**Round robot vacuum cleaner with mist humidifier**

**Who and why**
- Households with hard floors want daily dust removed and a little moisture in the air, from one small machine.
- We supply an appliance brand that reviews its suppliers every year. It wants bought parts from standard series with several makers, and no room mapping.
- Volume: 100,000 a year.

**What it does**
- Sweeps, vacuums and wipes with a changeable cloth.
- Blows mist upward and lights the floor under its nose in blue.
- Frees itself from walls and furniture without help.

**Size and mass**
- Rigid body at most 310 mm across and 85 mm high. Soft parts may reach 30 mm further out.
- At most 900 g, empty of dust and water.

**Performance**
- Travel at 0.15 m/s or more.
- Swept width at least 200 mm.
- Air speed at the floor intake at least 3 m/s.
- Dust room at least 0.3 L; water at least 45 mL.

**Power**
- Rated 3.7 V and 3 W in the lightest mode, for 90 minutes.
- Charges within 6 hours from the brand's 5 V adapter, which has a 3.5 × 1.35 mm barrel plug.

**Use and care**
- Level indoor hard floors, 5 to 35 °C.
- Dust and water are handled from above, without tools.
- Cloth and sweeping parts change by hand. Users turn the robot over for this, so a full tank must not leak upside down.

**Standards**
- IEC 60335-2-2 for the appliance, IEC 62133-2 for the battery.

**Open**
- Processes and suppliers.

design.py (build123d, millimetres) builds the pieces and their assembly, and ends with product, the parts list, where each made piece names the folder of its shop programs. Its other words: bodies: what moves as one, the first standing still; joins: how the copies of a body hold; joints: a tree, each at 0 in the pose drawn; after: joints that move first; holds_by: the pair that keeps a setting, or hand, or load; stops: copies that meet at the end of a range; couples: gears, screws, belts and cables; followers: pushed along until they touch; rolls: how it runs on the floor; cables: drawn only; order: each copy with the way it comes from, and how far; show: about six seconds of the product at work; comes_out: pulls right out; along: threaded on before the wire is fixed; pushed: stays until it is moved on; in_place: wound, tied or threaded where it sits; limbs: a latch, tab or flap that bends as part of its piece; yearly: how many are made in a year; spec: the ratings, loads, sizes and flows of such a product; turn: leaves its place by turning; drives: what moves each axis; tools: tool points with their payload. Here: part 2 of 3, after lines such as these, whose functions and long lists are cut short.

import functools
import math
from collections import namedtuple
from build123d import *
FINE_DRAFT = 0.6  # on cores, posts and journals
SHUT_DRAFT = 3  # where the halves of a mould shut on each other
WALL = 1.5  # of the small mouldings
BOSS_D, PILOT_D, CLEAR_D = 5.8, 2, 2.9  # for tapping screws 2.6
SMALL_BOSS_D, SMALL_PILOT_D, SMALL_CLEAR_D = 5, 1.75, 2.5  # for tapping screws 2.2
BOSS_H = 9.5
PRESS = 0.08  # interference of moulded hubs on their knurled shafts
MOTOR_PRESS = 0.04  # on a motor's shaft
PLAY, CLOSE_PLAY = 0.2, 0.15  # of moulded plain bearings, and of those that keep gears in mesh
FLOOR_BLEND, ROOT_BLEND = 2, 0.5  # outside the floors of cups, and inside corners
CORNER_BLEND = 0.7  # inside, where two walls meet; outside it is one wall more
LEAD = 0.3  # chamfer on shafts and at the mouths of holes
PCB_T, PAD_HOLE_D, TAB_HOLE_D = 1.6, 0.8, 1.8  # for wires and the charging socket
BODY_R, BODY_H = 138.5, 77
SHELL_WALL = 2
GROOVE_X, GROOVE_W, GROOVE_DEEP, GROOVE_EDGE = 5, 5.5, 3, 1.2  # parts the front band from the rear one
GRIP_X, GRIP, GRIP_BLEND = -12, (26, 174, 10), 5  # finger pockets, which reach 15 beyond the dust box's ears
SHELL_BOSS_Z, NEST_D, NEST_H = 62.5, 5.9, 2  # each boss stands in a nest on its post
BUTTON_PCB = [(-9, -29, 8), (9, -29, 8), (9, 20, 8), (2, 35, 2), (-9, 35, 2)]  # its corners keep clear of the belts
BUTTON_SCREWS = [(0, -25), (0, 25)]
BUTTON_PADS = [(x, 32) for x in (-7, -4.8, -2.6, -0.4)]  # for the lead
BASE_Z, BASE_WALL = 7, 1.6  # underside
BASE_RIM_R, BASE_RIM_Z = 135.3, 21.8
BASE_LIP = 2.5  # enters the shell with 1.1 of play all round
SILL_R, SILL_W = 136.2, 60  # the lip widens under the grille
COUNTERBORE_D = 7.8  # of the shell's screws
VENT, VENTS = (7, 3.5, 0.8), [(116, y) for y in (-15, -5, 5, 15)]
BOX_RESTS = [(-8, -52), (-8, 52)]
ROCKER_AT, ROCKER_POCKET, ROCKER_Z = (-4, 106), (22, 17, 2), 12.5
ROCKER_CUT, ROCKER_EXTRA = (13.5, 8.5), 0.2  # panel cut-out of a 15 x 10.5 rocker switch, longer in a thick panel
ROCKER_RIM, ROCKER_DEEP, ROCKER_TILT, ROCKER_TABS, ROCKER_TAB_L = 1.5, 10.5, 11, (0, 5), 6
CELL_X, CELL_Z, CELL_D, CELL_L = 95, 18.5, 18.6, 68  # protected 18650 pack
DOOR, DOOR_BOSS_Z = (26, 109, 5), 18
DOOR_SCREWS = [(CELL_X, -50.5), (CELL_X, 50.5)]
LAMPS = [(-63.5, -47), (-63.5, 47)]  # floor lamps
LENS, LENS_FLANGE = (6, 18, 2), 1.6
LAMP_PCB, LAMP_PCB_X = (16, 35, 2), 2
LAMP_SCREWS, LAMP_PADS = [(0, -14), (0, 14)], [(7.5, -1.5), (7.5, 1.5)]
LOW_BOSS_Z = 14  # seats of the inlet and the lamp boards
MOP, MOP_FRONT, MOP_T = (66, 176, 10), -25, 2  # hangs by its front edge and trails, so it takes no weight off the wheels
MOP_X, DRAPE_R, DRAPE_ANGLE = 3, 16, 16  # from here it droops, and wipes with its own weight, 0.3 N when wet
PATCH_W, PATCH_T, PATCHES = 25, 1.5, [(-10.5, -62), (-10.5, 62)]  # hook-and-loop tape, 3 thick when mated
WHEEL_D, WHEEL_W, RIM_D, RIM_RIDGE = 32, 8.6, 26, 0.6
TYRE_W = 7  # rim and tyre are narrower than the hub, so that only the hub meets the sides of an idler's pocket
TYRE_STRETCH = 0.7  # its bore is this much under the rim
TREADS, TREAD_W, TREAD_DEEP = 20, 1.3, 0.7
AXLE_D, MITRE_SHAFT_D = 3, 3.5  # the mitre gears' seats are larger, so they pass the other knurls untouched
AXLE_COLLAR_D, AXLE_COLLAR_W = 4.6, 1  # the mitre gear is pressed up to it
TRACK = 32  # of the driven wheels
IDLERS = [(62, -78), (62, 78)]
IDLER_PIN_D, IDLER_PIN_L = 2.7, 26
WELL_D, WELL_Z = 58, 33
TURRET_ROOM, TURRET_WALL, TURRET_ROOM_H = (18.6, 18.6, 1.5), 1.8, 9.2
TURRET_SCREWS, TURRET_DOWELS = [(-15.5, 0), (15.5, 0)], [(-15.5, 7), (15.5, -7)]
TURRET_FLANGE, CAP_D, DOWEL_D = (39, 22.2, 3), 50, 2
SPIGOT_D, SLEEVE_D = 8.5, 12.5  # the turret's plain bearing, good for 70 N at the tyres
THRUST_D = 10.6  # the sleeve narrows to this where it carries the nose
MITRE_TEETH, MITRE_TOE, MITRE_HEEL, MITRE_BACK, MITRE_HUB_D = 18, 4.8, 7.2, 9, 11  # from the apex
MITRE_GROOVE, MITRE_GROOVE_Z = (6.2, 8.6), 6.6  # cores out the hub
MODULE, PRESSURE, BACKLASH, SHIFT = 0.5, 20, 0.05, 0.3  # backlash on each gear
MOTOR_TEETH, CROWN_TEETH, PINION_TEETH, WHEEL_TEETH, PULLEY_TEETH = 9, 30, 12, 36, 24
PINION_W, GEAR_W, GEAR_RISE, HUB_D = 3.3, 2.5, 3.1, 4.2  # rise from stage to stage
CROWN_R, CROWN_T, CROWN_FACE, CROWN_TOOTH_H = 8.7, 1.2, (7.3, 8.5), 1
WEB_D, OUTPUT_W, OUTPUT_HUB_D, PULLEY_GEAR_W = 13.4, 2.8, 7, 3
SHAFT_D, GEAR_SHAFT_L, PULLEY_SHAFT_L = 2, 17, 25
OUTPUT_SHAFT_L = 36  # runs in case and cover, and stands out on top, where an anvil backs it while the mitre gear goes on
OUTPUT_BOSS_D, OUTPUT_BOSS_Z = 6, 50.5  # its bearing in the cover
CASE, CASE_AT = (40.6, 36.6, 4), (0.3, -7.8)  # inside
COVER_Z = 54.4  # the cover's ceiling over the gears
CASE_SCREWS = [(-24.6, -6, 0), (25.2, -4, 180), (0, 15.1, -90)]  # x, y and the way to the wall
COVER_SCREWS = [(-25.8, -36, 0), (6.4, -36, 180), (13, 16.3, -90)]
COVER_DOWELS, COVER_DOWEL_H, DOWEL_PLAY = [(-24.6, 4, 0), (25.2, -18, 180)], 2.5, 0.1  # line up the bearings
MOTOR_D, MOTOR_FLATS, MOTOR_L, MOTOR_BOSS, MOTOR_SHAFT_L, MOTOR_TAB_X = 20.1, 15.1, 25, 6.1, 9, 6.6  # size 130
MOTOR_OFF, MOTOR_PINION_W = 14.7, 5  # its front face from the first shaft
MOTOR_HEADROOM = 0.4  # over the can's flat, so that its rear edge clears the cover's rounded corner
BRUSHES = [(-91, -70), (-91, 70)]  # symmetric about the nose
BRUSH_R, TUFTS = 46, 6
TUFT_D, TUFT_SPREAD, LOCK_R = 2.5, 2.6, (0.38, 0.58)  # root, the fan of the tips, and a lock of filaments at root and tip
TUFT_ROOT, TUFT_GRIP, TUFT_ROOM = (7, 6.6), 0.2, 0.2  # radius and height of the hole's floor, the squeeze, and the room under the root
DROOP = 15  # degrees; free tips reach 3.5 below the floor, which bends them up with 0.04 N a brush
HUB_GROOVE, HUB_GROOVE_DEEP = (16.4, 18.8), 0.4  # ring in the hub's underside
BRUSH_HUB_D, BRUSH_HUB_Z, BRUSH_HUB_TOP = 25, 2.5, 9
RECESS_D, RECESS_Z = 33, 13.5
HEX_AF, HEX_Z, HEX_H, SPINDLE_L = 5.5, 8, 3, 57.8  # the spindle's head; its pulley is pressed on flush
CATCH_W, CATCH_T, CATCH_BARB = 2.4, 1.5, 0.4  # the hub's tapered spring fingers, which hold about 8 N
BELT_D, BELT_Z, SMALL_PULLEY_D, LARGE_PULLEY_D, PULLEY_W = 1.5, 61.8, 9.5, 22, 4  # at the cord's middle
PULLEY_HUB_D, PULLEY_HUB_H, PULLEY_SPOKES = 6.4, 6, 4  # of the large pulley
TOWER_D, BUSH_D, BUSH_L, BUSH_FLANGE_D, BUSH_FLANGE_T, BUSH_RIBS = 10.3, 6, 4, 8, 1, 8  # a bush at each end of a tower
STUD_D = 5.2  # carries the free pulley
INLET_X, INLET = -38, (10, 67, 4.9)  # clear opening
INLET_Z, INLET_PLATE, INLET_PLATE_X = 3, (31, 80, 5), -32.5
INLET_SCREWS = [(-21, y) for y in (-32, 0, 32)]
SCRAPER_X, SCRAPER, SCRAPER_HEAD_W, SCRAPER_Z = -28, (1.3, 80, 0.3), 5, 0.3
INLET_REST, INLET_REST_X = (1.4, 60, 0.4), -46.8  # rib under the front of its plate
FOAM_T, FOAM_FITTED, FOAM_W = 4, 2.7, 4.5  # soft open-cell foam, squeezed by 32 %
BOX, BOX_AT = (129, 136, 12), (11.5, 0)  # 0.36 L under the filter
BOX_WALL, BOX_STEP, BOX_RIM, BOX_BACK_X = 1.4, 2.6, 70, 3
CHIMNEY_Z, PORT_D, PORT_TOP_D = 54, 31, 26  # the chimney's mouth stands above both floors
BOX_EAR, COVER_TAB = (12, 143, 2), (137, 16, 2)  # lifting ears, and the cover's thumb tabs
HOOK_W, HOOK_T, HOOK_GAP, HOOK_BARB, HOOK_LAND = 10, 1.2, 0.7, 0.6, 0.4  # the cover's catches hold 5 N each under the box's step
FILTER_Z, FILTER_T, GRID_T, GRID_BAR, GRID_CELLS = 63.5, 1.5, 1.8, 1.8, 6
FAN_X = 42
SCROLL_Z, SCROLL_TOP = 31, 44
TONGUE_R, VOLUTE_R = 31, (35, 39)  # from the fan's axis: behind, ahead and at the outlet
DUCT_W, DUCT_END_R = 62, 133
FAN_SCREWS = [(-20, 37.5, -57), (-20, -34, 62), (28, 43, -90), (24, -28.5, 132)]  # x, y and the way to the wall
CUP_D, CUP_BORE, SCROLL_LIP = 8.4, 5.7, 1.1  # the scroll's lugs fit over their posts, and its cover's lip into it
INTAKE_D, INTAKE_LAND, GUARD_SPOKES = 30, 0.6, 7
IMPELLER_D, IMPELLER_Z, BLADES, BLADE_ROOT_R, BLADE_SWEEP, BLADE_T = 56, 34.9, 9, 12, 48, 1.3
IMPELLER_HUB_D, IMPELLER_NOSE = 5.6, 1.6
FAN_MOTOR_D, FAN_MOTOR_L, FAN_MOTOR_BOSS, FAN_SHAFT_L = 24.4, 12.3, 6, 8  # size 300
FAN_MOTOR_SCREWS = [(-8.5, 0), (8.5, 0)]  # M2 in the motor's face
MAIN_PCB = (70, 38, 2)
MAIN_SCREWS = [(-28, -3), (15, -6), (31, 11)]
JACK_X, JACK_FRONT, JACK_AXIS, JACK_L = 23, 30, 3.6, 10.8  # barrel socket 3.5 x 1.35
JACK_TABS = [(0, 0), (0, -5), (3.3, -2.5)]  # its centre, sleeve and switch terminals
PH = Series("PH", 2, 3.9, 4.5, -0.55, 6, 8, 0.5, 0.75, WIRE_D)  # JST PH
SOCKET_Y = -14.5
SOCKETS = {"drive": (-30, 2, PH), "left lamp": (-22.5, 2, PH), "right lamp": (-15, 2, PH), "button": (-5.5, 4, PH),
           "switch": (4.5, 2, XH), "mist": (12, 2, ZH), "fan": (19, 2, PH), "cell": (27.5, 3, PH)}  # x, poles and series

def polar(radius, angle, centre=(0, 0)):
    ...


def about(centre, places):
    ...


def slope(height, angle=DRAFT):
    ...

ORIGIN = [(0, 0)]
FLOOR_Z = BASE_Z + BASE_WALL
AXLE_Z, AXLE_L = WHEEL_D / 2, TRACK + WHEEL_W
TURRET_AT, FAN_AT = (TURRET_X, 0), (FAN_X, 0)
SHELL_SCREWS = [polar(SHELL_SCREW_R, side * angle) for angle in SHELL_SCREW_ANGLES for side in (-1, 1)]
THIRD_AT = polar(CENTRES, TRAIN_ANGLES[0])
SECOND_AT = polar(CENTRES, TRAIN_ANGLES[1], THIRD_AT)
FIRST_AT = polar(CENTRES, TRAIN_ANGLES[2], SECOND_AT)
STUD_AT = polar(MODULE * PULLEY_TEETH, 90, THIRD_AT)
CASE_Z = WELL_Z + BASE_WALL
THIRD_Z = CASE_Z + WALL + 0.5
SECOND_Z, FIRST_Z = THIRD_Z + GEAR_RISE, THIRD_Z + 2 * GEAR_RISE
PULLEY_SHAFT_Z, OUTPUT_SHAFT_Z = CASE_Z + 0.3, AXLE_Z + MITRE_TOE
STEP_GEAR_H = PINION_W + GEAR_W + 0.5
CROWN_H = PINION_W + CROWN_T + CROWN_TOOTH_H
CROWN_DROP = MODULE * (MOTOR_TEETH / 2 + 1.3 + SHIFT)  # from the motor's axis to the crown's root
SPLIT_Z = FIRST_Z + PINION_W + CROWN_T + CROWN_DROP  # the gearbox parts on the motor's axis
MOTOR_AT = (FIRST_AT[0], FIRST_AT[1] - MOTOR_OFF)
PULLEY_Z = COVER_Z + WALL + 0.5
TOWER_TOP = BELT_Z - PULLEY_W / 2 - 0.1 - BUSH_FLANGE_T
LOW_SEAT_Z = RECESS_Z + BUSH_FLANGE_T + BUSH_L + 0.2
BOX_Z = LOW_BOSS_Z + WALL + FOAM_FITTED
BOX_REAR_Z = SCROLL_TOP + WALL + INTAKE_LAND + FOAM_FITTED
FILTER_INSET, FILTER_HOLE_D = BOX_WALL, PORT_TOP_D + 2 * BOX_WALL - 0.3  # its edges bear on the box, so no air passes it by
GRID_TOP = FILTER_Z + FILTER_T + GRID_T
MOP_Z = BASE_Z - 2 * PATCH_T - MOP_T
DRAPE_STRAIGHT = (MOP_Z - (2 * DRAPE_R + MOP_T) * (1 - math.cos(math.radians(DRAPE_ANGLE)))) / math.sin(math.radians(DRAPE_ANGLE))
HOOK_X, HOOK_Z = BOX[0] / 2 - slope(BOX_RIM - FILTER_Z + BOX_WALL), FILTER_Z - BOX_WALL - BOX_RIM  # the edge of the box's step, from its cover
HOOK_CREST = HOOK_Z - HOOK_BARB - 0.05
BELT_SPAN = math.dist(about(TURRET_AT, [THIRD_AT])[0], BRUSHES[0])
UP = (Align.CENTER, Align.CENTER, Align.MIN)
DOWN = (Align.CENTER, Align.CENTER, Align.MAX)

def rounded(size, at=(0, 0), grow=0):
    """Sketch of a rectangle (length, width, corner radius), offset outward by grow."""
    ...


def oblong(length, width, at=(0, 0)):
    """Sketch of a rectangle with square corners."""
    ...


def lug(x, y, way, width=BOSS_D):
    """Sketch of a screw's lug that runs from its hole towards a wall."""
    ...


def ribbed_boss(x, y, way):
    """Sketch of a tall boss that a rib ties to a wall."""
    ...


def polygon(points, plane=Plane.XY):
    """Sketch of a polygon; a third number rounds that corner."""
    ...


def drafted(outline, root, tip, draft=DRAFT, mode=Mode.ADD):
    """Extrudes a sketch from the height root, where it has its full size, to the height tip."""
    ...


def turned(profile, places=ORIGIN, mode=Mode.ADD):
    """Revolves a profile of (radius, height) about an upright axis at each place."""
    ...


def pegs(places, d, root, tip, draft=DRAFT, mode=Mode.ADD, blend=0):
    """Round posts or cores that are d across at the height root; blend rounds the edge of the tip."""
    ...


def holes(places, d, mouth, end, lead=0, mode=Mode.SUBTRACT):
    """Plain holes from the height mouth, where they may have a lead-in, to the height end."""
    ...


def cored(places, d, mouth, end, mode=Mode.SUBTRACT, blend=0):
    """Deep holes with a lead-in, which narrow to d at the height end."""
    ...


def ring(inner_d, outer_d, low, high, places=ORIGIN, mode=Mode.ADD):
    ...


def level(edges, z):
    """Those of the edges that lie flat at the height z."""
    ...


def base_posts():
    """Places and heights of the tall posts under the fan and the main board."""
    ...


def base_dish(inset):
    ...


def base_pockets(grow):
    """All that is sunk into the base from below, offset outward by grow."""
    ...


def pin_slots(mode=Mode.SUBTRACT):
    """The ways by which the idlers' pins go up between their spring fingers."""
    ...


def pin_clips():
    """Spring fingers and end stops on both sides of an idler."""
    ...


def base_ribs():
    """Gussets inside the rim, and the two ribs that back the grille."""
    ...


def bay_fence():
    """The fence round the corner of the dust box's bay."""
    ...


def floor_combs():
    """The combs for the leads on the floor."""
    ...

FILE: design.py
def make_base():
    post_r, nest_top = COUNTERBORE_D / 2 + BASE_WALL - slope(SHELL_BOSS_Z - BASE_Z), SHELL_BOSS_Z + NEST_H
    small_screws = INLET_SCREWS + [at for lamp in LAMPS for at in about(lamp, LAMP_SCREWS)]
    case_screws = about(TURRET_AT, CASE_SCREWS)
    with BuildPart() as lip:
        ring(2 * BASE_RIM_R - 3.2, 2 * BASE_RIM_R, BASE_RIM_Z, BASE_RIM_Z + BASE_LIP)
        chamfer(lip.edges().group_by(Axis.Z)[-1].sort_by(SortBy.RADIUS)[-1], 0.6)
        with Locations((GROOVE_X, 0, BASE_RIM_Z)):
            Box(GROOVE_W + 2 * SHELL_WALL + 0.6, 2 * BODY_R, 2 * BASE_LIP + 1, mode=Mode.SUBTRACT)  # clocks the shell
    with BuildPart() as sill:
        ring(2 * BASE_RIM_R - 2, 2 * SILL_R, BASE_RIM_Z, BASE_RIM_Z + BASE_LIP)
        with Locations((BODY_R, 0, BASE_RIM_Z)):
            Box(BODY_R, SILL_W, BODY_H, mode=Mode.INTERSECT)
    with BuildPart() as humps:
        add(base_pockets(BASE_WALL))
        with BuildPart(mode=Mode.INTERSECT):
            add(base_dish(BASE_WALL / 2))
            pegs(ORIGIN, 2 * BODY_R, BASE_RIM_Z, BODY_H, 0)
    with BuildPart() as bosses:
        for places, top in base_posts():
            pegs(places, BOSS_D, top - BOSS_H, top)
        pegs(case_screws, BOSS_D + 0.4, CASE_Z - CORNER_BLEND, SPLIT_Z - WALL)
        turned([(NEST_D / 2, SHELL_BOSS_Z), (post_r, SHELL_BOSS_Z), (post_r - slope(NEST_H), nest_top),
                (NEST_D / 2 + 2 * LEAD, nest_top), (NEST_D / 2, nest_top - 3 * LEAD)], SHELL_SCREWS)
        pegs(DOOR_SCREWS, BOSS_D, FLOOR_Z, DOOR_BOSS_Z)
        with Locations(*IDLERS):
            add(pin_clips())
    with BuildPart() as standing:
        pegs(small_screws, SMALL_BOSS_D, FLOOR_Z, LOW_BOSS_Z)
        pegs(BOX_RESTS, BOSS_D, FLOOR_Z, BOX_Z)
        drafted(rounded(INLET_REST, (INLET_REST_X, 0)), FLOOR_Z, LOW_BOSS_Z)
        add(bay_fence())
        pegs(BRUSHES, TOWER_D, RECESS_Z + BASE_WALL, TOWER_TOP, FINE_DRAFT)  # spindle towers
    with BuildPart() as bores:
        for places, top in base_posts():
            cored(places, PILOT_D, top, top - BOSS_H, Mode.ADD)
        cored(case_screws, PILOT_D - 0.1, SPLIT_Z - WALL, CASE_Z, Mode.ADD)
        cored(DOOR_SCREWS, PILOT_D, BASE_Z + WALL, DOOR_BOSS_Z, Mode.ADD)
        holes(small_screws, SMALL_PILOT_D, LOW_BOSS_Z, BASE_Z, LEAD, Mode.ADD)
        holes(SHELL_SCREWS, CLEAR_D, SHELL_BOSS_Z, SHELL_BOSS_Z - BASE_WALL, mode=Mode.ADD)
        holes([TURRET_AT], SPIGOT_D + PLAY, CASE_Z, WELL_Z, 0.4, Mode.ADD)
        holes(BRUSHES, BUSH_FLANGE_D + PLAY, RECESS_Z, RECESS_Z + BUSH_FLANGE_T, mode=Mode.ADD)
        holes(BRUSHES, BUSH_D, RECESS_Z + BUSH_FLANGE_T, LOW_SEAT_Z, LEAD, Mode.ADD)
        holes(BRUSHES, BUSH_D, TOWER_TOP, TOWER_TOP - BUSH_L - 0.2, LEAD, Mode.ADD)
        pegs(BRUSHES, BUSH_D - 0.2, TOWER_TOP, LOW_SEAT_Z, FINE_DRAFT)
        pegs(BOX_RESTS, 3.2, BOX_Z, FLOOR_Z)
        pin_slots(Mode.ADD)
    with BuildPart() as windows:
        with BuildSketch(Plane.XY.offset(BASE_Z)):
            add([rounded(INLET, (INLET_X, 0), WALL + 0.15), rounded(SCRAPER, (SCRAPER_X, 0), 0.15)])
            add([rounded(LENS, at, 0.1) for at in LAMPS] + [rounded(VENT, at) for at in VENTS])
        extrude(amount=BASE_WALL)
        with Locations((*ROCKER_AT, ROCKER_Z)):
            Box(ROCKER_CUT[0] + ROCKER_EXTRA, ROCKER_CUT[1], BASE_WALL, align=UP)
    with BuildPart() as base:
        add(base_dish(0))
        add(base_dish(BASE_WALL), mode=Mode.SUBTRACT)
        add(humps.part)
        # the posts of the shell's screws get no blend: it would thicken the flank, which would sink
        fillet([edge for edge in base.edges(Select.NEW) if min(math.dist(tuple(edge @ 0.5)[:2], at) for at in SHELL_SCREWS) > COUNTERBORE_D], CORNER_BLEND)
        add(standing.part)
        feet = base.edges(Select.LAST)
        fillet(level(feet, FLOOR_Z) + level(feet, RECESS_Z + BASE_WALL), ROOT_BLEND)
        add([lip.part, sill.part, *base_ribs()])
        add(bosses.part)
        add(floor_combs())
        for cut in (base_pockets(0), bores.part, windows.part):
            add(cut, mode=Mode.SUBTRACT)
    return base.part


def make_cell_door():
    with BuildPart() as door:
        drafted(rounded(DOOR), 0, WALL, 0)
        for y in (-CELL_L / 3, CELL_L / 3):
            drafted(rounded((12, 1.2, 0.4), (0, y)), WALL, CELL_Z - CELL_D / 2 - BASE_Z, 0)  # the cell lies on these
        holes([(0, y) for _, y in DOOR_SCREWS], CLEAR_D, 0, WALL)
    return door.part


def make_cell():
    with BuildPart() as cell:
        Cylinder(CELL_D / 2, CELL_L)
        fillet(cell.edges().filter_by(GeomType.CIRCLE), 0.8)
    return cell.part


def make_lamp_lens():
    with BuildPart() as lens:
        drafted(rounded(LENS), BASE_Z, FLOOR_Z, 0)
        drafted(rounded(LENS, grow=LENS_FLANGE), FLOOR_Z, LOW_BOSS_Z)
        drafted(rounded(LENS, grow=0.3), LOW_BOSS_Z, FLOOR_Z + 1.1, mode=Mode.SUBTRACT)
    return lens.part


def drape(height):
    """A line through the cloth, at a height over its underside: level under the patches, two bends, and level on the floor."""
    falling, rising = DRAPE_R + height, DRAPE_R + MOP_T - height
    upper = (0, MOP_Z - DRAPE_R)
    lower = polar(2 * DRAPE_R + MOP_T, 90 - DRAPE_ANGLE, polar(DRAPE_STRAIGHT, -DRAPE_ANGLE, upper))
    first = [polar(falling, 90 - DRAPE_ANGLE * k / 2, upper) for k in range(3)]
    second = [polar(rising, 270 - DRAPE_ANGLE * k / 2, lower) for k in (2, 1, 0)]
    front, rear = (MOP_FRONT - MOP_X, MOP_Z + height), (MOP_FRONT - MOP_X + MOP[0], height)
    Line(front, first[0])
    ThreePointArc(*first)
    Line(first[2], second[0])
    ThreePointArc(*second)
    Line(second[2], rear)
    return front, rear


def make_mop():
    with BuildSketch(Plane.XZ) as section:
        with BuildLine():
            for ends in zip(drape(0), drape(MOP_T)):
                Line(*ends)
        make_face()
    with BuildPart() as mop:
        extrude(section.sketch, MOP[1], both=True)
        extrude(rounded(MOP, (MOP_FRONT - MOP_X + MOP[0] / 2, 0)), BASE_Z, mode=Mode.INTERSECT)
    return mop.part


def make_patch():
    with BuildPart() as patch:
        extrude(rounded((PATCH_W, PATCH_W, 1)), PATCH_T)
    return patch.part


def make_rocker_housing():
    length, width = ROCKER_CUT
    wedge = [(length / 2 - 0.2, -0.8), (length / 2 + 0.55, -2.4), (length / 2 - 0.2, -0.65 * ROCKER_DEEP)]
    with BuildPart() as housing:
        extrude(rounded((15, 10.5, 1)), ROCKER_RIM)
        chamfer(housing.edges().group_by(Axis.Z)[-1], 0.5)
        Box(length - 0.3, width - 0.3, ROCKER_DEEP, align=DOWN)
        extrude(polygon(wedge + [(-x, z) for x, z in wedge[::-1]], Plane.XZ), 0.22 * width, both=True)  # snap wedges
        with Locations((0, 0, -4)):
            Box(length - 2.3, width - 1.7, 6, align=UP, mode=Mode.SUBTRACT)
        with Locations((0, 0, ROCKER_RIM / 2)):
            Cylinder(0.65, width - 0.8, rotation=(90, 0, 0), mode=Mode.SUBTRACT)
        with Locations(*[(x, 0, -ROCKER_DEEP) for x in ROCKER_TABS]):
            Box(0.8, 2.8, ROCKER_TAB_L, align=DOWN)  # terminals
            with Locations((0, 0, -0.6 * ROCKER_TAB_L)):
                Cylinder(0.4, 2, rotation=(0, 90, 0), mode=Mode.SUBTRACT)
    return housing.part


def make_rocker():
    r, top = ROCKER_CUT[0] / 2 - 1.3, ROCKER_RIM / 2 + 0.3
    end = top + slope(r, ROCKER_TILT)
    with BuildPart() as upright:
        Cylinder(r, ROCKER_CUT[1] - 2, rotation=(90, 0, 0))
        extrude(polygon([(0, top), (-r, end), (-r, -2), (r, -2), (r, end)], Plane.XZ), r, both=True, mode=Mode.INTERSECT)
        Cylinder(0.6, ROCKER_CUT[1] - 0.9, rotation=(90, 0, 0))
    with BuildPart() as rocker:
        with Locations(Location((0, 0, ROCKER_RIM / 2), (0, -ROCKER_TILT, 0))):
            add(upright.part)
    return rocker.part


# ---- Gears
def involute(angle):
    return math.tan(angle) - angle


def toothed(teeth, flank, root_r):
    """Sketch of a gear from three points (radius, half angle) of a flank; a tooth stands on +x."""
    pitch, (foot_r, foot) = 360 / teeth, flank[0]
    spot = lambda r, half, turn=0: polar(r, turn + math.degrees(half))
    root = [spot(root_r, foot), spot(root_r, -foot, pitch)] if foot_r > root_r else []
    with BuildLine(mode=Mode.PRIVATE) as tooth:
        ThreePointArc(*[spot(r, -half) for r, half in flank])
        Line(spot(flank[2][0], -flank[2][1]), spot(*flank[2]))
        ThreePointArc(*[spot(r, half) for r, half in flank[::-1]])
        Polyline(spot(foot_r, foot), *root, spot(foot_r, -foot, pitch))
    with BuildSketch() as outline:
        add(Face(Wire([edge.moved(Rot(0, 0, k * pitch)) for k in range(teeth) for edge in tooth.edges()])))
    return outline.sketch


def half_tooth(teeth, shift, r):
    """Half the angle that a spur gear's tooth spans at the radius r."""
    pitch_r, pressure = MODULE * teeth / 2, math.radians(PRESSURE)
    at_pitch = (MODULE * (math.pi / 2 + 2 * shift * math.tan(pressure)) - BACKLASH) / (2 * pitch_r)
    return at_pitch + involute(pressure) - involute(math.acos(min(pitch_r * math.cos(pressure) / r, 1)))


def spur(teeth, shift=0):
    pitch_r = MODULE * teeth / 2
    root_r, tip_r = pitch_r + MODULE * (shift - 1.25), pitch_r + MODULE * (shift + 1)
    start = max(root_r, pitch_r * math.cos(math.radians(PRESSURE)))
    if start - root_r < 0.15:
        start = root_r
    return toothed(teeth, [(r, half_tooth(teeth, shift, r)) for r in (start, (start + tip_r) / 2, tip_r)], root_r)


def meshing(turn, teeth, way, other_teeth):
    """The turn of the gear that meshes with a given one and lies in the direction way from it."""
    return way + 180 + 180 / other_teeth - (turn - way) * teeth / other_teeth


def make_motor_pinion():
    with BuildPart() as pinion:
        extrude(spur(MOTOR_TEETH, SHIFT), MOTOR_PINION_W)
        holes(ORIGIN, SHAFT_D - MOTOR_PRESS, 0, MOTOR_PINION_W, 0.2)
    return pinion.part


def crown_section(r):
    """Section of a crown tooth at the radius r: the rack that the motor's pinion rolls on there."""
    rolling = r * MOTOR_TEETH / CROWN_TEETH
    flank = math.tan(math.acos(MODULE * MOTOR_TEETH / 2 * math.cos(math.radians(PRESSURE)) / rolling))
    half = lambda depth: math.pi * r / CROWN_TEETH - rolling * half_tooth(MOTOR_TEETH, SHIFT, rolling) - BACKLASH + (depth - rolling) * flank
    root, tip, z = half(CROWN_DROP), half(CROWN_DROP - CROWN_TOOTH_H), PINION_W + CROWN_T
    return polygon([(-root, z), (root, z), (tip, CROWN_H), (-tip, CROWN_H)], Plane.YZ.offset(r))


def make_crown_gear():
    with BuildPart() as crown:
        extrude(spur(PINION_TEETH, SHIFT), PINION_W)
        pegs(ORIGIN, 2 * CROWN_R, PINION_W, PINION_W + CROWN_T, 0)
        pegs(ORIGIN, HUB_D, PINION_W, CROWN_H, 0)
        tooth = loft([crown_section(r) for r in CROWN_FACE], ruled=True, mode=Mode.PRIVATE)
        with PolarLocations(0, CROWN_TEETH):
            add(tooth)
        holes(ORIGIN, SHAFT_D - PRESS, CROWN_H, 0, LEAD)
    return crown.part


def make_step_gear():
    with BuildPart() as gear:
        extrude(spur(PINION_TEETH, SHIFT), PINION_W)
        drafted(spur(WHEEL_TEETH, -SHIFT), PINION_W, PINION_W + GEAR_W, 0)
        ring(HUB_D + 1, WEB_D, PINION_W + WALL, STEP_GEAR_H, mode=Mode.SUBTRACT)  # thins the web
        pegs(ORIGIN, HUB_D, PINION_W, STEP_GEAR_H, 0)
        holes(ORIGIN, SHAFT_D - PRESS, STEP_GEAR_H, 0, LEAD)
    return gear.part


def make_output_gear():
    with BuildPart() as gear:
        extrude(spur(WHEEL_TEETH, -SHIFT), OUTPUT_W)
        ring(OUTPUT_HUB_D, WEB_D, WALL, OUTPUT_W, mode=Mode.SUBTRACT)
        pegs(ORIGIN, OUTPUT_HUB_D, 0, -0.4, 0)  # thrust hub
        holes(ORIGIN, MITRE_SHAFT_D - PRESS, -0.4, OUTPUT_W, LEAD)
    return gear.part


def mitre_section(height):
    """The teeth of a mitre gear in the plane that lies at a height from its apex."""
    pitch = math.pi / 4
    base = math.asin(math.sin(pitch) * math.cos(math.radians(PRESSURE)))
    rolled = lambda cone: math.acos(min(math.cos(cone) / math.cos(base), 1)) / math.sin(base) - math.acos(min(math.tan(base) / math.tan(cone), 1))
    addendum = math.atan(2 * math.sin(pitch) / MITRE_TEETH)
    at_pitch = math.pi / (2 * MITRE_TEETH) - BACKLASH / MITRE_HEEL
    flank = [(height * math.tan(cone), at_pitch + rolled(pitch) - rolled(cone)) for cone in (base, pitch, pitch + addendum)]
    return toothed(MITRE_TEETH, flank, height * math.tan(pitch - 1.25 * addendum)).moved(Pos(0, 0, height))


def make_mitre_gear():
    with BuildPart() as gear:
        loft([mitre_section(MITRE_TOE), mitre_section(MITRE_HEEL)], ruled=True)
        pegs(ORIGIN, MITRE_HUB_D, MITRE_HEEL, MITRE_BACK, 0)
        ring(*MITRE_GROOVE, MITRE_GROOVE_Z, MITRE_BACK, mode=Mode.SUBTRACT)
        holes(ORIGIN, MITRE_SHAFT_D - PRESS, MITRE_BACK, MITRE_TOE, LEAD)
    return gear.part


def belt_groove(pitch_d, flange_r, z):
    """A pulley's outline from below its groove to above it."""
    floor = (pitch_d - BELT_D) / 2
    return [(flange_r, z - 1.1), (floor, z - 0.6), (floor, z + 0.6), (flange_r, z + 1.1)]


def geared_pulley():
    top, flange = BELT_Z + PULLEY_W / 2 - PULLEY_Z, SMALL_PULLEY_D / 2 + 0.55
    with BuildPart() as pulley:
        extrude(spur(PULLEY_TEETH), PULLEY_GEAR_W)
        turned([(0, PULLEY_GEAR_W), (flange, PULLEY_GEAR_W), *belt_groove(SMALL_PULLEY_D, flange, BELT_Z - PULLEY_Z), (flange, top), (0, top)])
    return pulley.part


def make_drive_pulley():
    with BuildPart() as pulley:
        add(geared_pulley())
        pegs(ORIGIN, STUD_D, BODY_H - PULLEY_Z, PULLEY_SHAFT_Z + PULLEY_SHAFT_L - PULLEY_Z, FINE_DRAFT, Mode.SUBTRACT)  # pressed on flush
        ring(HUB_D, SMALL_PULLEY_D - 1, 0, PULLEY_GEAR_W - WALL, mode=Mode.SUBTRACT)  # thins the web
        holes(ORIGIN, SHAFT_D - PRESS, 0, 4, LEAD)
    return pulley.part


def make_free_pulley():
    with BuildPart() as pulley:
        add(geared_pulley())
        pegs(ORIGIN, STUD_D + PLAY, 0, BODY_H - PULLEY_Z, FINE_DRAFT, Mode.SUBTRACT)
    return pulley.part


def shaft(d, length):
    with BuildPart() as rod:
        Cylinder(d / 2, length, align=UP)
        chamfer(rod.edges().filter_by(GeomType.CIRCLE), LEAD)
    return rod.part


def make_gear_shaft():
    return shaft(SHAFT_D, GEAR_SHAFT_L)


def make_pulley_shaft():
    return shaft(SHAFT_D, PULLEY_SHAFT_L)


def output_shaft_profile():
    """The mitre gear is pressed flush with its lower end, the output gear with its step."""
    r, journal, step = MITRE_SHAFT_D / 2, AXLE_D / 2, THIRD_Z + OUTPUT_W - OUTPUT_SHAFT_Z
    return [(0, 0), (r - LEAD, 0), (r, LEAD), (r, step), (journal, step + LEAD),
            (journal, OUTPUT_SHAFT_L - LEAD), (journal - LEAD, OUTPUT_SHAFT_L), (0, OUTPUT_SHAFT_L)]


def make_output_shaft():
    with BuildPart() as rod:
        turned(output_shaft_profile())
    return rod.part


def axle_profile():
    """A cone at each end stops the wheel, and a collar the mitre gear."""
    r, seat, toe = MITRE_SHAFT_D / 2, AXLE_D / 2, AXLE_L / 2 + MITRE_TOE
    end = [(0, 0), (seat - LEAD, 0), (seat, LEAD), (seat, WHEEL_W - r + seat), (r, WHEEL_W)]
    collar = [(r, toe - AXLE_COLLAR_W), (AXLE_COLLAR_D / 2, toe - AXLE_COLLAR_W), (AXLE_COLLAR_D / 2, toe), (r, toe)]
    return end + collar + [(x, AXLE_L - z) for x, z in end[::-1]]


def make_axle():
    with BuildPart() as rod:
        turned(axle_profile())
    return rod.part


def make_idler_pin():
    return shaft(IDLER_PIN_D, IDLER_PIN_L)


# ---- Gearbox
def motor_bay(grow):
    return rounded((MOTOR_D + 0.5, MOTOR_L + 3.4, 1.2), (MOTOR_AT[0], MOTOR_AT[1] - MOTOR_L / 2 + 1.4), grow)


def case_body(grow):
    """The room in the gear case, offset outward by grow."""
    with BuildPart() as body:
        for outline in (rounded(CASE, CASE_AT, grow), motor_bay(grow)):
            with BuildPart() as room:
                drafted(outline, SPLIT_Z, CASE_Z + WALL - grow)
                fillet(room.edges().group_by(Axis.Z)[0], CORNER_BLEND + grow)
    return body.part


def cover_body(grow):
    """The room in the gear cover, offset outward by grow."""
    with BuildPart() as body:
        for outline, ceiling in ((rounded(CASE, CASE_AT, grow), COVER_Z), (motor_bay(grow), SPLIT_Z + MOTOR_FLATS / 2 + MOTOR_HEADROOM)):
            with BuildPart() as room:
                drafted(outline, SPLIT_Z, ceiling + grow)
                fillet(room.edges().group_by(Axis.Z)[-1], CORNER_BLEND + grow)
    return body.part


def motor_seats(mode=Mode.SUBTRACT):
    """Half-round seats for the motor's two bosses, and slots for its terminals."""
    x, rear = MOTOR_AT[0], MOTOR_AT[1] - MOTOR_L
    with BuildPart(mode=Mode.PRIVATE) as seats:
        with Locations((x, MOTOR_AT[1] - MOTOR_L / 2, SPLIT_Z)):
            Cylinder(MOTOR_BOSS / 2 + 0.02, MOTOR_L + 6, rotation=(90, 0, 0))
        drafted(oblong(MOTOR_D, MOTOR_L + 4.4, (x, MOTOR_AT[1] - MOTOR_L / 2)), SPLIT_Z, SPLIT_Z + MOTOR_BOSS, SHUT_DRAFT, Mode.INTERSECT)
        for tab in (-MOTOR_TAB_X, MOTOR_TAB_X):
            drafted(oblong(2.5, 2.8, (x + tab, rear - 1)), SPLIT_Z, SPLIT_Z + 1.6, SHUT_DRAFT)
        mirror(about=Plane.XY.offset(SPLIT_Z))
    add(seats.part, mode=mode)


def motor_bulkhead():
    return rounded((MOTOR_D - 4, 1.4, 0.4), (MOTOR_AT[0] - 2.5, MOTOR_AT[1] + 0.8))


def motor_ribs(root, tip):
    """Two ribs that bear on a flat of the motor's can."""
    for y in (5, MOTOR_L - 8):
        drafted(rounded((12, 1.2, 0.4), (MOTOR_AT[0], MOTOR_AT[1] - y)), root, tip)


def make_gear_case():
    floor, spigot_end = CASE_Z + WALL, AXLE_Z + TURRET_ROOM_H
    with BuildPart() as case:
        add(case_body(WALL))
        for ear in CASE_SCREWS + COVER_DOWELS:
            drafted(lug(*ear), SPLIT_Z, SPLIT_Z - WALL, 0)
        turned([(0, SPLIT_Z), (DOWEL_D / 2, SPLIT_Z), (DOWEL_D / 2, SPLIT_Z + WALL), (DOWEL_D / 2 - LEAD, SPLIT_Z + COVER_DOWEL_H),
                (0, SPLIT_Z + COVER_DOWEL_H)], about((0, 0), COVER_DOWELS))
        for screw in COVER_SCREWS:
            drafted(ribbed_boss(*screw), SPLIT_Z, SPLIT_Z - BOSS_H)
        add(case_body(0), mode=Mode.SUBTRACT)
        pegs(ORIGIN, SPIGOT_D, CASE_Z, spigot_end, FINE_DRAFT)  # the turret swivels on this
        cored(ORIGIN, MITRE_SHAFT_D + CLOSE_PLAY, floor, spigot_end)
        for at, z in ((FIRST_AT, FIRST_Z), (SECOND_AT, SECOND_Z), (THIRD_AT, THIRD_Z)):
            pegs([at], HUB_D + 0.4, floor, z - 0.1)
            cored([at], SHAFT_D + CLOSE_PLAY, z - 0.1, CASE_Z)
        drafted(motor_bulkhead(), floor, SPLIT_Z, FINE_DRAFT)
        motor_ribs(floor, SPLIT_Z - MOTOR_FLATS / 2)
        motor_seats()
        holes(about((0, 0), CASE_SCREWS), CLEAR_D, SPLIT_Z, SPLIT_Z - WALL)
        cored(about((0, 0), COVER_SCREWS), PILOT_D, SPLIT_Z, SPLIT_Z - BOSS_H)
    return case.part


def make_gear_cover():
    top, stud_top, flat = COVER_Z + WALL, BELT_Z + PULLEY_W / 2 + 0.2, SPLIT_Z + MOTOR_FLATS / 2
    with BuildPart() as cover:
        add(cover_body(WALL))
        for ear in COVER_SCREWS + COVER_DOWELS:
            drafted(lug(*ear), SPLIT_Z, SPLIT_Z + WALL, 0)
        add(cover_body(0), mode=Mode.SUBTRACT)
        drafted(motor_bulkhead(), flat + MOTOR_HEADROOM + 0.5, SPLIT_Z, FINE_DRAFT)
        motor_ribs(flat + MOTOR_HEADROOM, flat + 0.02)
        pegs([THIRD_AT, STUD_AT], STUD_D + 1.6, top, PULLEY_Z - 0.1, 0)  # thrust faces of the pulleys
        for at, z, end in ((FIRST_AT, FIRST_Z + CROWN_H, COVER_Z), (SECOND_AT, SECOND_Z + STEP_GEAR_H, COVER_Z),
                           (THIRD_AT, THIRD_Z + STEP_GEAR_H, PULLEY_Z - 0.1)):
            pegs([at], HUB_D + 0.4, COVER_Z, z + 0.2)
            cored([at], SHAFT_D + CLOSE_PLAY, z + 0.2, end)
        pegs(ORIGIN, OUTPUT_BOSS_D, COVER_Z, OUTPUT_BOSS_Z)
        cored(ORIGIN, AXLE_D + CLOSE_PLAY, OUTPUT_BOSS_Z, top)
        pegs([STUD_AT], STUD_D, PULLEY_Z - 0.1, stud_top, FINE_DRAFT)
        cored([STUD_AT], PILOT_D, stud_top, COVER_Z)
        motor_seats()
        holes(about((0, 0), COVER_SCREWS), CLEAR_D, SPLIT_Z, SPLIT_Z + WALL)
        holes(about((0, 0), COVER_DOWELS), DOWEL_D + DOWEL_PLAY, SPLIT_Z, SPLIT_Z + WALL, LEAD)
    return cover.part


def can(d, length, cap, boss_d, boss_h, tab_x, tab_l, flats=None):
    """A can motor with its front face on z = 0."""
    with BuildPart() as motor:
        turned([(0, 0), (d / 2, 0, 0.9), (d / 2, cap - length), (d / 2 - 0.5, cap - length), (d / 2 - 0.5, -length), (0, -length)])
        if flats:
            Box(d, flats, 2 * length, mode=Mode.INTERSECT)
        pegs(ORIGIN, boss_d, -length - tab_l / 2, boss_h, 0)
        holes(ORIGIN, SHAFT_D + 0.04, boss_h, -2.6)
        with Locations((-tab_x, 0, -length), (tab_x, 0, -length)):
            Box(0.4, 2, tab_l, align=DOWN)  # terminals
    return motor.part


def can_shaft(length):
    with BuildPart() as rod:
        pegs(ORIGIN, SHAFT_D, -2.5, length, 0)
        chamfer(rod.edges().group_by(Axis.Z)[-1], 0.2)
    return rod.part


def make_drive_motor():
    return can(MOTOR_D, MOTOR_L, 5, MOTOR_BOSS, 1.6, MOTOR_TAB_X, 3, MOTOR_FLATS)


def make_drive_motor_shaft():
    return can_shaft(MOTOR_SHAFT_L)


# ---- Turret and wheels, about the axle's middle
def turret_half(way):
    """Half of the box round the mitre gears, with the axle's bearings; way is 1 above the axle and -1 below."""
    with BuildPart() as half:
        Cylinder(3, TRACK - WHEEL_W - 0.6, rotation=(90, 0, 0))
        split(bisect_by=Plane.XY, keep=Keep.TOP if way > 0 else Keep.BOTTOM)
        drafted(rounded(TURRET_ROOM, grow=TURRET_WALL), 0, way * (TURRET_ROOM_H + TURRET_WALL))
    return half.part


def turret_room(way, mode=Mode.SUBTRACT):
    drafted(rounded(TURRET_ROOM), 0, way * TURRET_ROOM_H, mode=mode)
    Cylinder((MITRE_SHAFT_D + PLAY) / 2, TRACK - WHEEL_W, rotation=(90, 0, 0), mode=mode)


def make_turret():
    top = WELL_Z - AXLE_Z - 0.05
    with BuildPart() as turret:
        add(turret_half(1))
        drafted(rounded(TURRET_FLANGE), 0, TURRET_WALL, 0)
        for (x, y), way in zip(TURRET_SCREWS, (0, 180)):
            drafted(ribbed_boss(x, y, way), 0, BOSS_H)
        turned([(0, TURRET_ROOM_H), (SLEEVE_D / 2, TURRET_ROOM_H), (SLEEVE_D / 2 - 0.1, top - 1.2), (THRUST_D / 2, top), (0, top)])
        turret_room(1)
        pegs(ORIGIN, SPIGOT_D + PLAY, top, TURRET_ROOM_H, FINE_DRAFT, Mode.SUBTRACT)
        holes(ORIGIN, SPIGOT_D, top, top - 1, 0.4)
        cored(TURRET_SCREWS, PILOT_D, 0, BOSS_H)
        holes(TURRET_DOWELS, DOWEL_D + CLOSE_PLAY, 0, TURRET_WALL, LEAD)
    return turret.part


def make_turret_cap():
    with BuildPart() as cap:
        add(turret_half(-1))
        with BuildSketch():
            Circle(CAP_D / 2)
            Rectangle(CAP_D, TURRET_FLANGE[1], mode=Mode.INTERSECT)
        extrude(amount=-TURRET_WALL)
        turret_room(-1)
        pegs(TURRET_DOWELS, DOWEL_D, 0, TURRET_WALL, 3)
        holes(TURRET_SCREWS, CLEAR_D, 0, -TURRET_WALL)
    return cap.part


def rim_line(d):
    """The tyre's seat from one side to the middle: it rises to a ridge that keeps the tyre on."""
    r = d / 2
    return [(r - 0.1, TYRE_W / 2), (r, 1.5), (r + RIM_RIDGE, 0.5)]


def mirrored(line):
    return line + [(r, -z, *blend) for r, z, *blend in line[::-1]]


def make_wheel():
    half, hub, rim = WHEEL_W / 2, AXLE_D / 2 + 1.7, RIM_D / 2 - 1.4
    with BuildPart() as wheel:
        turned(mirrored([(0, half), (hub, half), (hub + 0.1, WALL / 2, CORNER_BLEND), (rim - 0.1, WALL / 2, CORNER_BLEND), (rim, TYRE_W / 2), *rim_line(RIM_D)]))
        holes(ORIGIN, AXLE_D - PRESS, half, 0, LEAD)
        holes(ORIGIN, AXLE_D - PRESS, -half, 0, LEAD)
    return wheel.part

def make_tyre():
    r, half = WHEEL_D / 2, TYRE_W / 2
    with BuildPart() as tyre:
        turned(mirrored([*rim_line(RIM_D - TYRE_STRETCH)[::-1], (r - 0.3, half, 1), (r, 0.6)]))
        for way in (1, -1):  # the two rows of grooves are staggered
            with Locations((0, 0, way * (half / 2 + 0.6))):
                with PolarLocations(r, TREADS, start_angle=way * 90 / TREADS):
                    Box(2 * TREAD_DEEP, TREAD_W, half, mode=Mode.SUBTRACT)
    return tyre.part


# ---- Side brushes
def make_brush_pulley():
    half, flange, rim = PULLEY_W / 2, LARGE_PULLEY_D / 2 + 1, LARGE_PULLEY_D / 2 - 2.3
    with BuildPart() as pulley:
        turned([(rim, -half), (flange, -half), *belt_groove(LARGE_PULLEY_D, flange, 0), (flange, half), (rim, half), (rim - 0.1, 0)])
        pegs(ORIGIN, 2 * rim + 0.4, -half, WALL - half, 0)
        with PolarLocations(rim / 2 + 0.4, PULLEY_SPOKES):
            Box(rim, 1.2, PULLEY_W)
        pegs(ORIGIN, PULLEY_HUB_D, WALL - half, PULLEY_HUB_H - half)
        holes(ORIGIN, AXLE_D - PRESS, -half, PULLEY_HUB_H - half, LEAD)
    return pulley.part


def make_bush():
    with BuildPart() as bush:
        pegs(ORIGIN, BUSH_D + PRESS, 0, -BUSH_L, 0)
        chamfer(bush.edges().group_by(Axis.Z)[0], LEAD)
        with PolarLocations(BUSH_D / 2 + 0.6, BUSH_RIBS):
            Cylinder(0.8, BUSH_L, align=DOWN, mode=Mode.SUBTRACT)  # flutes, which leave ribs that bite into the seat
        pegs(ORIGIN, BUSH_FLANGE_D, 0, BUSH_FLANGE_T, 0)
        holes(ORIGIN, AXLE_D + PLAY, BUSH_FLANGE_T, -BUSH_L, LEAD)
    return bush.part


def make_belt():
    small, large = SMALL_PULLEY_D / 2, LARGE_PULLEY_D / 2
    leaves = 90 + math.degrees(math.asin((large - small) / BELT_SPAN))
    far = (BELT_SPAN, 0)
    with BuildPart() as belt:
        with BuildLine() as middle:
            run = Line(polar(small, leaves), polar(large, leaves, far))
            ThreePointArc(polar(large, leaves, far), polar(large, 0, far), polar(large, -leaves, far))
            Line(polar(large, -leaves, far), polar(small, -leaves))
            ThreePointArc(polar(small, -leaves), polar(small, 180), polar(small, leaves))
        with BuildSketch(Plane(origin=run @ 0, z_dir=run % 0)):
            Circle(BELT_D / 2)
        sweep(path=middle.wire())
    return belt.part


def hexagon(across, turn=0):
    """Sketch of a hexagon; unturned, two of its flats face along y."""
    with BuildSketch() as outline:
        RegularPolygon(across / 2, 6, major_radius=False, rotation=turn)
    return outline.sketch


def make_spindle():
    with BuildPart() as spindle:
        add(shaft(AXLE_D, SPINDLE_L))
        extrude(hexagon(HEX_AF), HEX_H)
    return spindle.part


def brush_hub_blank():
    r, floor, top, seat = BRUSH_HUB_D / 2, BRUSH_HUB_Z + WALL, RECESS_Z - 0.8, HEX_Z + HEX_H + 0.05
    face, back = HEX_AF / 2 + 0.1, HEX_AF / 2 + 0.2 + CATCH_T
    finger = [(face + 0.1, floor), (back + 0.15, floor), (back, top), (face + 0.3, top),
              (HEX_AF / 2 - CATCH_BARB, seat + 0.7), (HEX_AF / 2 - CATCH_BARB, seat + 0.3), (face, seat)]
    with BuildPart() as socket:
        pegs(ORIGIN, HEX_AF + 3.8, floor, top)
        drafted(hexagon(HEX_AF + 0.2, 90), top, HEX_Z, FINE_DRAFT, Mode.SUBTRACT)
        drafted(rounded((12, CATCH_W + 2, 0.3)), top, floor, FINE_DRAFT, Mode.SUBTRACT)
    with BuildPart() as fingers:
        extrude(polygon(finger, Plane.XZ), CATCH_W, both=True)
        drafted(oblong(12, CATCH_W), floor, top, SHUT_DRAFT, Mode.INTERSECT)
        mirror(about=Plane.YZ)
    with BuildPart() as nest:
        drafted(rounded((r - TUFT_ROOT[0] + 0.6, TUFT_D + 1.7, 0.8), ((r + TUFT_ROOT[0]) / 2 - 1, 0)), floor, BRUSH_HUB_TOP - 0.3)
    with BuildPart() as hub:
        turned([(0, BRUSH_HUB_Z), (r - 0.2, BRUSH_HUB_Z, 1.2), (r, BRUSH_HUB_TOP), (r - WALL, BRUSH_HUB_TOP), (r - WALL - 0.2, floor), (0, floor)])
        with PolarLocations(0, TUFTS):
            add(nest.part)
        add([socket.part, fingers.part])
        drafted(rounded((HEX_AF + 0.4, CATCH_W + 0.6, 0.3)), BRUSH_HUB_Z, floor, 0, Mode.SUBTRACT)  # window under the barbs
        ring(*HUB_GROOVE, BRUSH_HUB_Z, BRUSH_HUB_Z + HUB_GROOVE_DEEP, mode=Mode.SUBTRACT)
    return hub.part


def tuft_places():
    """Each tuft's root in its hub, with z along the bristles."""
    return [Rot(0, 0, 360 * k / TUFTS) * Location((TUFT_ROOT[0], 0, TUFT_ROOT[1]), (0, 90 + DROOP, 0)) for k in range(TUFTS)]


def make_brush_hub():
    with BuildPart() as hub:
        add(brush_hub_blank())
        with Locations(*tuft_places()):
            Cylinder(TUFT_D / 2, BRUSH_HUB_D / 2, align=UP, mode=Mode.SUBTRACT)
    return hub.part


def make_tuft():
    """Straight when free; here it lies as the floor bends it, with five of its seven locks on the floor and two on those."""
    length, bound = BRUSH_R - TUFT_ROOT[0], BRUSH_HUB_D / 2 - TUFT_ROOT[0] + 0.5
    on_floor = (TUFT_ROOT[1] - length * math.sin(math.radians(DROOP))) / math.cos(math.radians(DROOP)) - LOCK_R[1]
    with BuildPart() as tuft:
        with Locations((0, 0, TUFT_ROOM)):
            Cylinder((TUFT_D + TUFT_GRIP) / 2, bound - TUFT_ROOM, align=UP)
        for x, y in [(0, 0)] + [polar(1, 30 + 60 * k) for k in range(6)]:
            root, tip = (0.85 * x, 0.85 * y), (on_floor - (TUFT_SPREAD / 2 if x < -0.5 else 0), TUFT_SPREAD * y)
            for t in (0, 1 / 3, 2 / 3, 1):
                bent = t * t * (3 - t) / 2  # the line of a cantilever
                with BuildSketch(Plane.XY.offset(bound + t * (length - bound))):
                    with Locations((root[0] + bent * (tip[0] - root[0]), root[1] + t * (tip[1] - root[1]))):
                        Circle(LOCK_R[0] + t * (LOCK_R[1] - LOCK_R[0]))
            loft()
    return tuft.part


# ---- Inlet and dust box
def make_inlet():
    top, head = LOW_BOSS_Z + WALL, FLOOR_Z + WALL
    with BuildPart() as inlet:
        drafted(rounded(INLET_PLATE, (INLET_PLATE_X - INLET_X, 0)), LOW_BOSS_Z, top, 0)
        drafted(rounded(INLET, grow=WALL), LOW_BOSS_Z, INLET_Z)
        drafted(rounded((1.3, INLET_PLATE[1] - 4, 0.4), (SCRAPER_X - INLET_X, 0)), LOW_BOSS_Z, head - 0.2)  # clamps the scraper
        fillet(level(inlet.edges(), LOW_BOSS_Z).filter_by(lambda edge: edge.is_interior), CORNER_BLEND)
        drafted(rounded(INLET), top, INLET_Z, mode=Mode.SUBTRACT)
        holes(about((-INLET_X, 0), INLET_SCREWS), SMALL_CLEAR_D, LOW_BOSS_Z, top)
    return inlet.part


def scraper_section():
    blade, head, top = SCRAPER[0] / 2, SCRAPER_HEAD_W / 2, FLOOR_Z + WALL
    side = [(blade - 0.2, SCRAPER_Z), (blade, FLOOR_Z), (head, FLOOR_Z), (head, top)]
    return side + [(-x, z) for x, z in side[::-1]]


def make_scraper():
    with BuildPart() as scraper:
        extrude(polygon(scraper_section(), Plane.XZ), SCRAPER[1] / 2, both=True)
    return scraper.part


def make_inlet_seal():
    with BuildPart() as seal:
        extrude(rounded(INLET, grow=FOAM_W), FOAM_T)
        extrude(rounded(INLET), FOAM_T, mode=Mode.SUBTRACT)
    return seal.part


def make_fan_seal():
    with BuildPart() as seal:
        ring(PORT_D, PORT_D + 2 * FOAM_W, 0, FOAM_T)
    return seal.part


@functools.cache
def box_body(inset):
    """The dust box as a solid, or the room that lies inset inside it."""
    through, step, lower = 0 if inset else 1, FILTER_Z - BOX_WALL + inset, -BOX_STEP - inset
    front = BOX_AT[0] - BOX[0] / 2
    deep = (BOX_BACK_X + BOX_STEP - front, *BOX[1:])
    with BuildPart() as body:
        drafted(rounded(BOX, BOX_AT, -inset), BOX_RIM, step)
        drafted(rounded(BOX, BOX_AT, lower), FILTER_Z + 1, BOX_REAR_Z + inset)
        drafted(rounded(deep, (front + deep[0] / 2, 0), lower), FILTER_Z + 1, BOX_Z + inset)
        fillet(body.edges().group_by(Axis.Z)[0], FLOOR_BLEND - inset)
        drafted(rounded(INLET, (INLET_X, 0), inset), BOX_Z, CHIMNEY_Z + through, mode=Mode.SUBTRACT)
        pegs([FAN_AT], PORT_D + 2 * inset, BOX_REAR_Z, step, mode=Mode.SUBTRACT)
        pegs([FAN_AT], PORT_TOP_D + 2 * inset, step, GRID_TOP + through, mode=Mode.SUBTRACT)
    return body.part


def make_dust_box():
    with BuildPart() as box:
        add(box_body(0))
        drafted(rounded(BOX_EAR, (GRIP_X, 0)), BOX_RIM, BOX_RIM - BOX_WALL, 0)
        add(box_body(BOX_WALL), mode=Mode.SUBTRACT)
    return box.part


def filter_outline(play=0):
    with BuildSketch() as outline:
        add(rounded(BOX, grow=-FILTER_INSET - play))
        with Locations((FAN_X - BOX_AT[0], 0)):
            Circle(FILTER_HOLE_D / 2 + play, mode=Mode.SUBTRACT)
    return outline.sketch


def make_filter():
    with BuildPart() as sheet:
        extrude(filter_outline(), FILTER_T)
    return sheet.part


def make_filter_grid():
    with BuildSketch() as cells:
        add(rounded(BOX, grow=-BOX_WALL - 3.8))
        with GridLocations((BOX[0] - 8) / GRID_CELLS, 0, GRID_CELLS - 1, 1):
            Rectangle(GRID_BAR, BOX[1], mode=Mode.SUBTRACT)
        with GridLocations(0, (BOX[1] - 8) / GRID_CELLS, 1, GRID_CELLS - 1):
            Rectangle(BOX[0], GRID_BAR, mode=Mode.SUBTRACT)
        with Locations((FAN_X - BOX_AT[0], 0)):
            Circle(PORT_TOP_D / 2 + BOX_WALL + 3, mode=Mode.SUBTRACT)
    with BuildPart() as grid:
        extrude(filter_outline(2 * PLAY), GRID_T)
        extrude(cells.sketch, GRID_T, mode=Mode.SUBTRACT)
    return grid.part


def hook_windows(bottom, mode=Mode.SUBTRACT):
    """The windows in the cover over the barbs of its catches."""
    inner, outer = HOOK_X - HOOK_BARB - slope(BOX_WALL - HOOK_CREST + HOOK_LAND, SHUT_DRAFT), HOOK_X + HOOK_GAP + HOOK_T
    for side in (-1, 1):
        drafted(oblong(outer - inner, HOOK_W, (side * (inner + outer) / 2, 0)), BOX_WALL, bottom, SHUT_DRAFT, mode)


def make_box_cover():
    lip, face, tip = GRID_TOP - BOX_RIM, HOOK_X + HOOK_GAP, HOOK_X - HOOK_BARB
    crest, lean = HOOK_CREST, slope(BOX_WALL - HOOK_Z, FINE_DRAFT)
    hook = [(face + lean + 0.05, BOX_WALL), (face + 0.05, crest + face - tip), (tip, crest), (tip, crest - HOOK_LAND),
            (face + 0.1, crest - 2.4), (face + HOOK_T, crest - 2.4), (face + HOOK_T + 2 * lean, BOX_WALL)]
    with BuildPart() as hooks:
        extrude(polygon(hook, Plane.XZ), HOOK_W, both=True)
        drafted(oblong(8, HOOK_W, (face, 0)), BOX_WALL, crest - 3, SHUT_DRAFT, Mode.INTERSECT)
        mirror(about=Plane.YZ)
    with BuildPart() as cover:
        drafted(rounded(BOX, grow=-BOX_WALL - PLAY), 0, lip)  # locates it in the box and holds the grid down
        drafted(rounded(BOX, grow=-2 * BOX_WALL - PLAY), lip, 0, mode=Mode.SUBTRACT)
        for outline in (rounded(BOX), rounded(COVER_TAB)):
            drafted(outline, 0, BOX_WALL, 0)
        hook_windows(0)
        add(hooks.part)
    return cover.part


# ---- Fan, about its axis
def volute(grow):
    """Sketch of the fan's housing: a half and a quarter circle that open out clockwise."""
    ahead, outlet = VOLUTE_R
    with BuildSketch() as outline:
        with BuildLine():
            ThreePointArc((-ahead - grow, 0), ((TONGUE_R - ahead) / 2, -(TONGUE_R + ahead) / 2 - grow), (TONGUE_R + grow, 0))
            Line((TONGUE_R + grow, 0), (outlet - ahead, outlet + grow))
            CenterArc((outlet - ahead, 0), outlet + grow, 90, 90)
        make_face()
    return outline.sketch


def duct(grow):
    ahead, outlet = VOLUTE_R
    end = BODY_R - FAN_X
    return polygon([(outlet - ahead, TONGUE_R / 3 - 1.1 * grow), (end, -DUCT_W / 2 - 1.1 * grow), (end, DUCT_W / 2 + grow), (outlet - ahead, outlet + grow)])


def duct_end():
    pegs([(-FAN_X, 0)], 2 * DUCT_END_R, SCROLL_TOP + 2, SCROLL_Z - 5, SHUT_DRAFT, Mode.INTERSECT)


def scroll_body(grow):
    """The room in the scroll, offset outward by grow."""
    with BuildSketch() as outline:
        add([volute(grow), duct(grow)])
    with BuildPart() as body:
        drafted(outline.sketch, SCROLL_TOP, SCROLL_Z + WALL - grow)
        fillet(body.edges().group_by(Axis.Z)[0], CORNER_BLEND + grow)
    return body.part


def make_scroll():
    with BuildPart() as scroll:
        add(scroll_body(WALL))
        for screw in FAN_SCREWS:
            drafted(lug(*screw, CUP_D), SCROLL_TOP, SCROLL_TOP - 2 * WALL)
        add(scroll_body(0), mode=Mode.SUBTRACT)
        holes(about((0, 0), FAN_SCREWS), CUP_BORE, SCROLL_TOP - 2 * WALL, SCROLL_TOP - WALL, LEAD)
        duct_end()
        holes(about((0, 0), FAN_SCREWS), CLEAR_D, SCROLL_TOP, SCROLL_TOP - WALL)
        holes(ORIGIN, FAN_MOTOR_BOSS + 0.1, SCROLL_Z, SCROLL_Z + WALL, LEAD)
        holes(FAN_MOTOR_SCREWS, 2.2, SCROLL_Z, SCROLL_Z + WALL)
    return scroll.part


def vane(inner_r, outer_r, sweep, thick):
    """Sketch of a curved blade or spoke that trails anticlockwise."""
    with BuildSketch() as outline:
        with BuildLine(mode=Mode.PRIVATE):
            middle = ThreePointArc(polar(inner_r, 0), polar((inner_r + outer_r) / 2, 0.6 * sweep), polar(outer_r, sweep))
        SlotArc(middle, thick)
    return outline.sketch


def make_scroll_cover():
    top = SCROLL_TOP + WALL
    with BuildPart() as cover:
        for inset, mode in ((PLAY, Mode.ADD), (PLAY + SCROLL_LIP, Mode.SUBTRACT)):
            for outline in (volute(-inset), duct(-inset)):
                drafted(outline, SCROLL_TOP, SCROLL_TOP - SCROLL_LIP, 0, mode)
        for outline in (volute(WALL), duct(WALL), *[lug(*screw) for screw in FAN_SCREWS]):
            drafted(outline, SCROLL_TOP, top, 0)
        duct_end()
        ring(INTAKE_D, PORT_D + 2 * FOAM_W + 1, top, top + INTAKE_LAND)  # seat of the foam ring
        ring(7, INTAKE_D, SCROLL_TOP, top, mode=Mode.SUBTRACT)
        spoke = extrude(vane(2.8, INTAKE_D / 2 + 0.8, 70, 1.3), WALL, dir=(0, 0, 1), mode=Mode.PRIVATE)
        with Locations((0, 0, SCROLL_TOP)):
            with PolarLocations(0, GUARD_SPOKES):
                add(spoke)
        holes(about((0, 0), FAN_SCREWS), CLEAR_D, SCROLL_TOP, top)
    return cover.part


def make_impeller():
    disc = IMPELLER_Z + BLADE_T
    with BuildPart() as blade:
        drafted(vane(BLADE_ROOT_R, IMPELLER_D / 2 - BLADE_T, BLADE_SWEEP, BLADE_T), disc, SCROLL_TOP - 0.8)
    with BuildPart() as impeller:
        pegs(ORIGIN, IMPELLER_D, IMPELLER_Z, disc, 0)
        pegs(ORIGIN, IMPELLER_HUB_D, disc, SCROLL_Z + FAN_SHAFT_L, 5)
        pegs(ORIGIN, IMPELLER_HUB_D, IMPELLER_Z, IMPELLER_Z - IMPELLER_NOSE)
        with PolarLocations(0, BLADES):
            add(blade.part)
        fillet(level(impeller.edges(), disc).sort_by(SortBy.LENGTH)[:-1], ROOT_BLEND)  # at the roots of blades and hub
        holes(ORIGIN, SHAFT_D - MOTOR_PRESS, IMPELLER_Z - IMPELLER_NOSE, SCROLL_TOP, LEAD)
    return impeller.part


def make_fan_motor():
    with BuildPart() as motor:
        add(can(FAN_MOTOR_D, FAN_MOTOR_L, 2.5, FAN_MOTOR_BOSS, 1.2, 8, 2.5))
        holes(FAN_MOTOR_SCREWS, 2, 0, -6)
    return motor.part


def make_fan_motor_shaft():
    return can_shaft(FAN_SHAFT_L)


# ---- Boards and connectors
def pins(poles, x=0, y=0, series=PH):
    return [(x + series.pitch * (k - (poles - 1) / 2), y) for k in range(poles)]


JACK_PINS = [(JACK_X - x, JACK_FRONT - JACK_L - y) for x, y in JACK_TABS]


def make_main_board():
    x, y, r = MAIN_PCB[0] / 2, MAIN_PCB[1] / 2, MAIN_PCB[2]
    right, left, end = JACK_X + 7, JACK_X - 9, JACK_FRONT - 0.8  # a tongue carries the charging socket to the band
    with BuildPart() as board:
        extrude(polygon([(-x, -y, r), (x, -y, r), (x, y, r), (right, y, 1), (right, end, r), (left, end, r), (left, y, 1), (-x, y, r)]), PCB_T)
        holes(MAIN_SCREWS, CLEAR_D, 0, PCB_T)
        for at, poles, series in SOCKETS.values():
            holes(pins(poles, at, SOCKET_Y, series), series.hole, 0, PCB_T)
        holes(JACK_PINS, TAB_HOLE_D, 0, PCB_T)
    return board.part


def make_button_board():
    with BuildPart() as board:
        extrude(polygon(BUTTON_PCB), PCB_T)
        holes(BUTTON_SCREWS, SMALL_CLEAR_D, 0, PCB_T)
        holes(BUTTON_PADS, PAD_HOLE_D, 0, PCB_T)
    return board.part


def make_lamp_board():
    with BuildPart() as board:
        extrude(rounded(LAMP_PCB, (LAMP_PCB_X, 0)), PCB_T)
        holes(LAMP_SCREWS, SMALL_CLEAR_D, 0, PCB_T)
        holes(LAMP_PADS, PAD_HOLE_D, 0, PCB_T)
    return board.part


def make_socket(poles, series=PH, tail=0):
    """A board socket, or with a tail one that is crimped on a lead."""
    length, depth = series.pitch * (poles - 1) + series.ends, series.depth
    with BuildPart() as socket:
        with Locations((0, series.offset)):
            Box(length, depth, series.height, align=UP)
        with Locations((0, series.offset, 1.5)):
            Box(length - 1, depth - 1, series.height, align=UP, mode=Mode.SUBTRACT)
        with Locations((0, series.offset + depth / 2 - 0.2, 1.5)):
            Box(1.2, 1, series.height, align=UP, mode=Mode.SUBTRACT)  # keyway
        if tail:
            with Locations((0, series.offset)):
                Box(length - 1, depth - 1, tail, align=DOWN)
        else:
            with Locations(*pins(poles, series=series)):
                Box(series.pin, series.pin, 3.4, align=DOWN)
    return socket.part


def make_plug(poles, series=PH):
    length, depth = series.pitch * (poles - 1) + series.ends, series.depth
    with BuildPart() as plug:
        with Locations((0, series.offset, 1.5)):
            Box(length - 1, depth - 0.96, series.mated - 1.5, align=UP)
        with Locations((0, series.offset + depth / 2 - 0.3, 1.5)):
            Box(1, 0.6, series.mated - 1.5, align=UP)  # key
        with Locations((0, series.offset, series.mated)):
            Box(length, depth, 1, align=DOWN)  # grip
    return plug.part
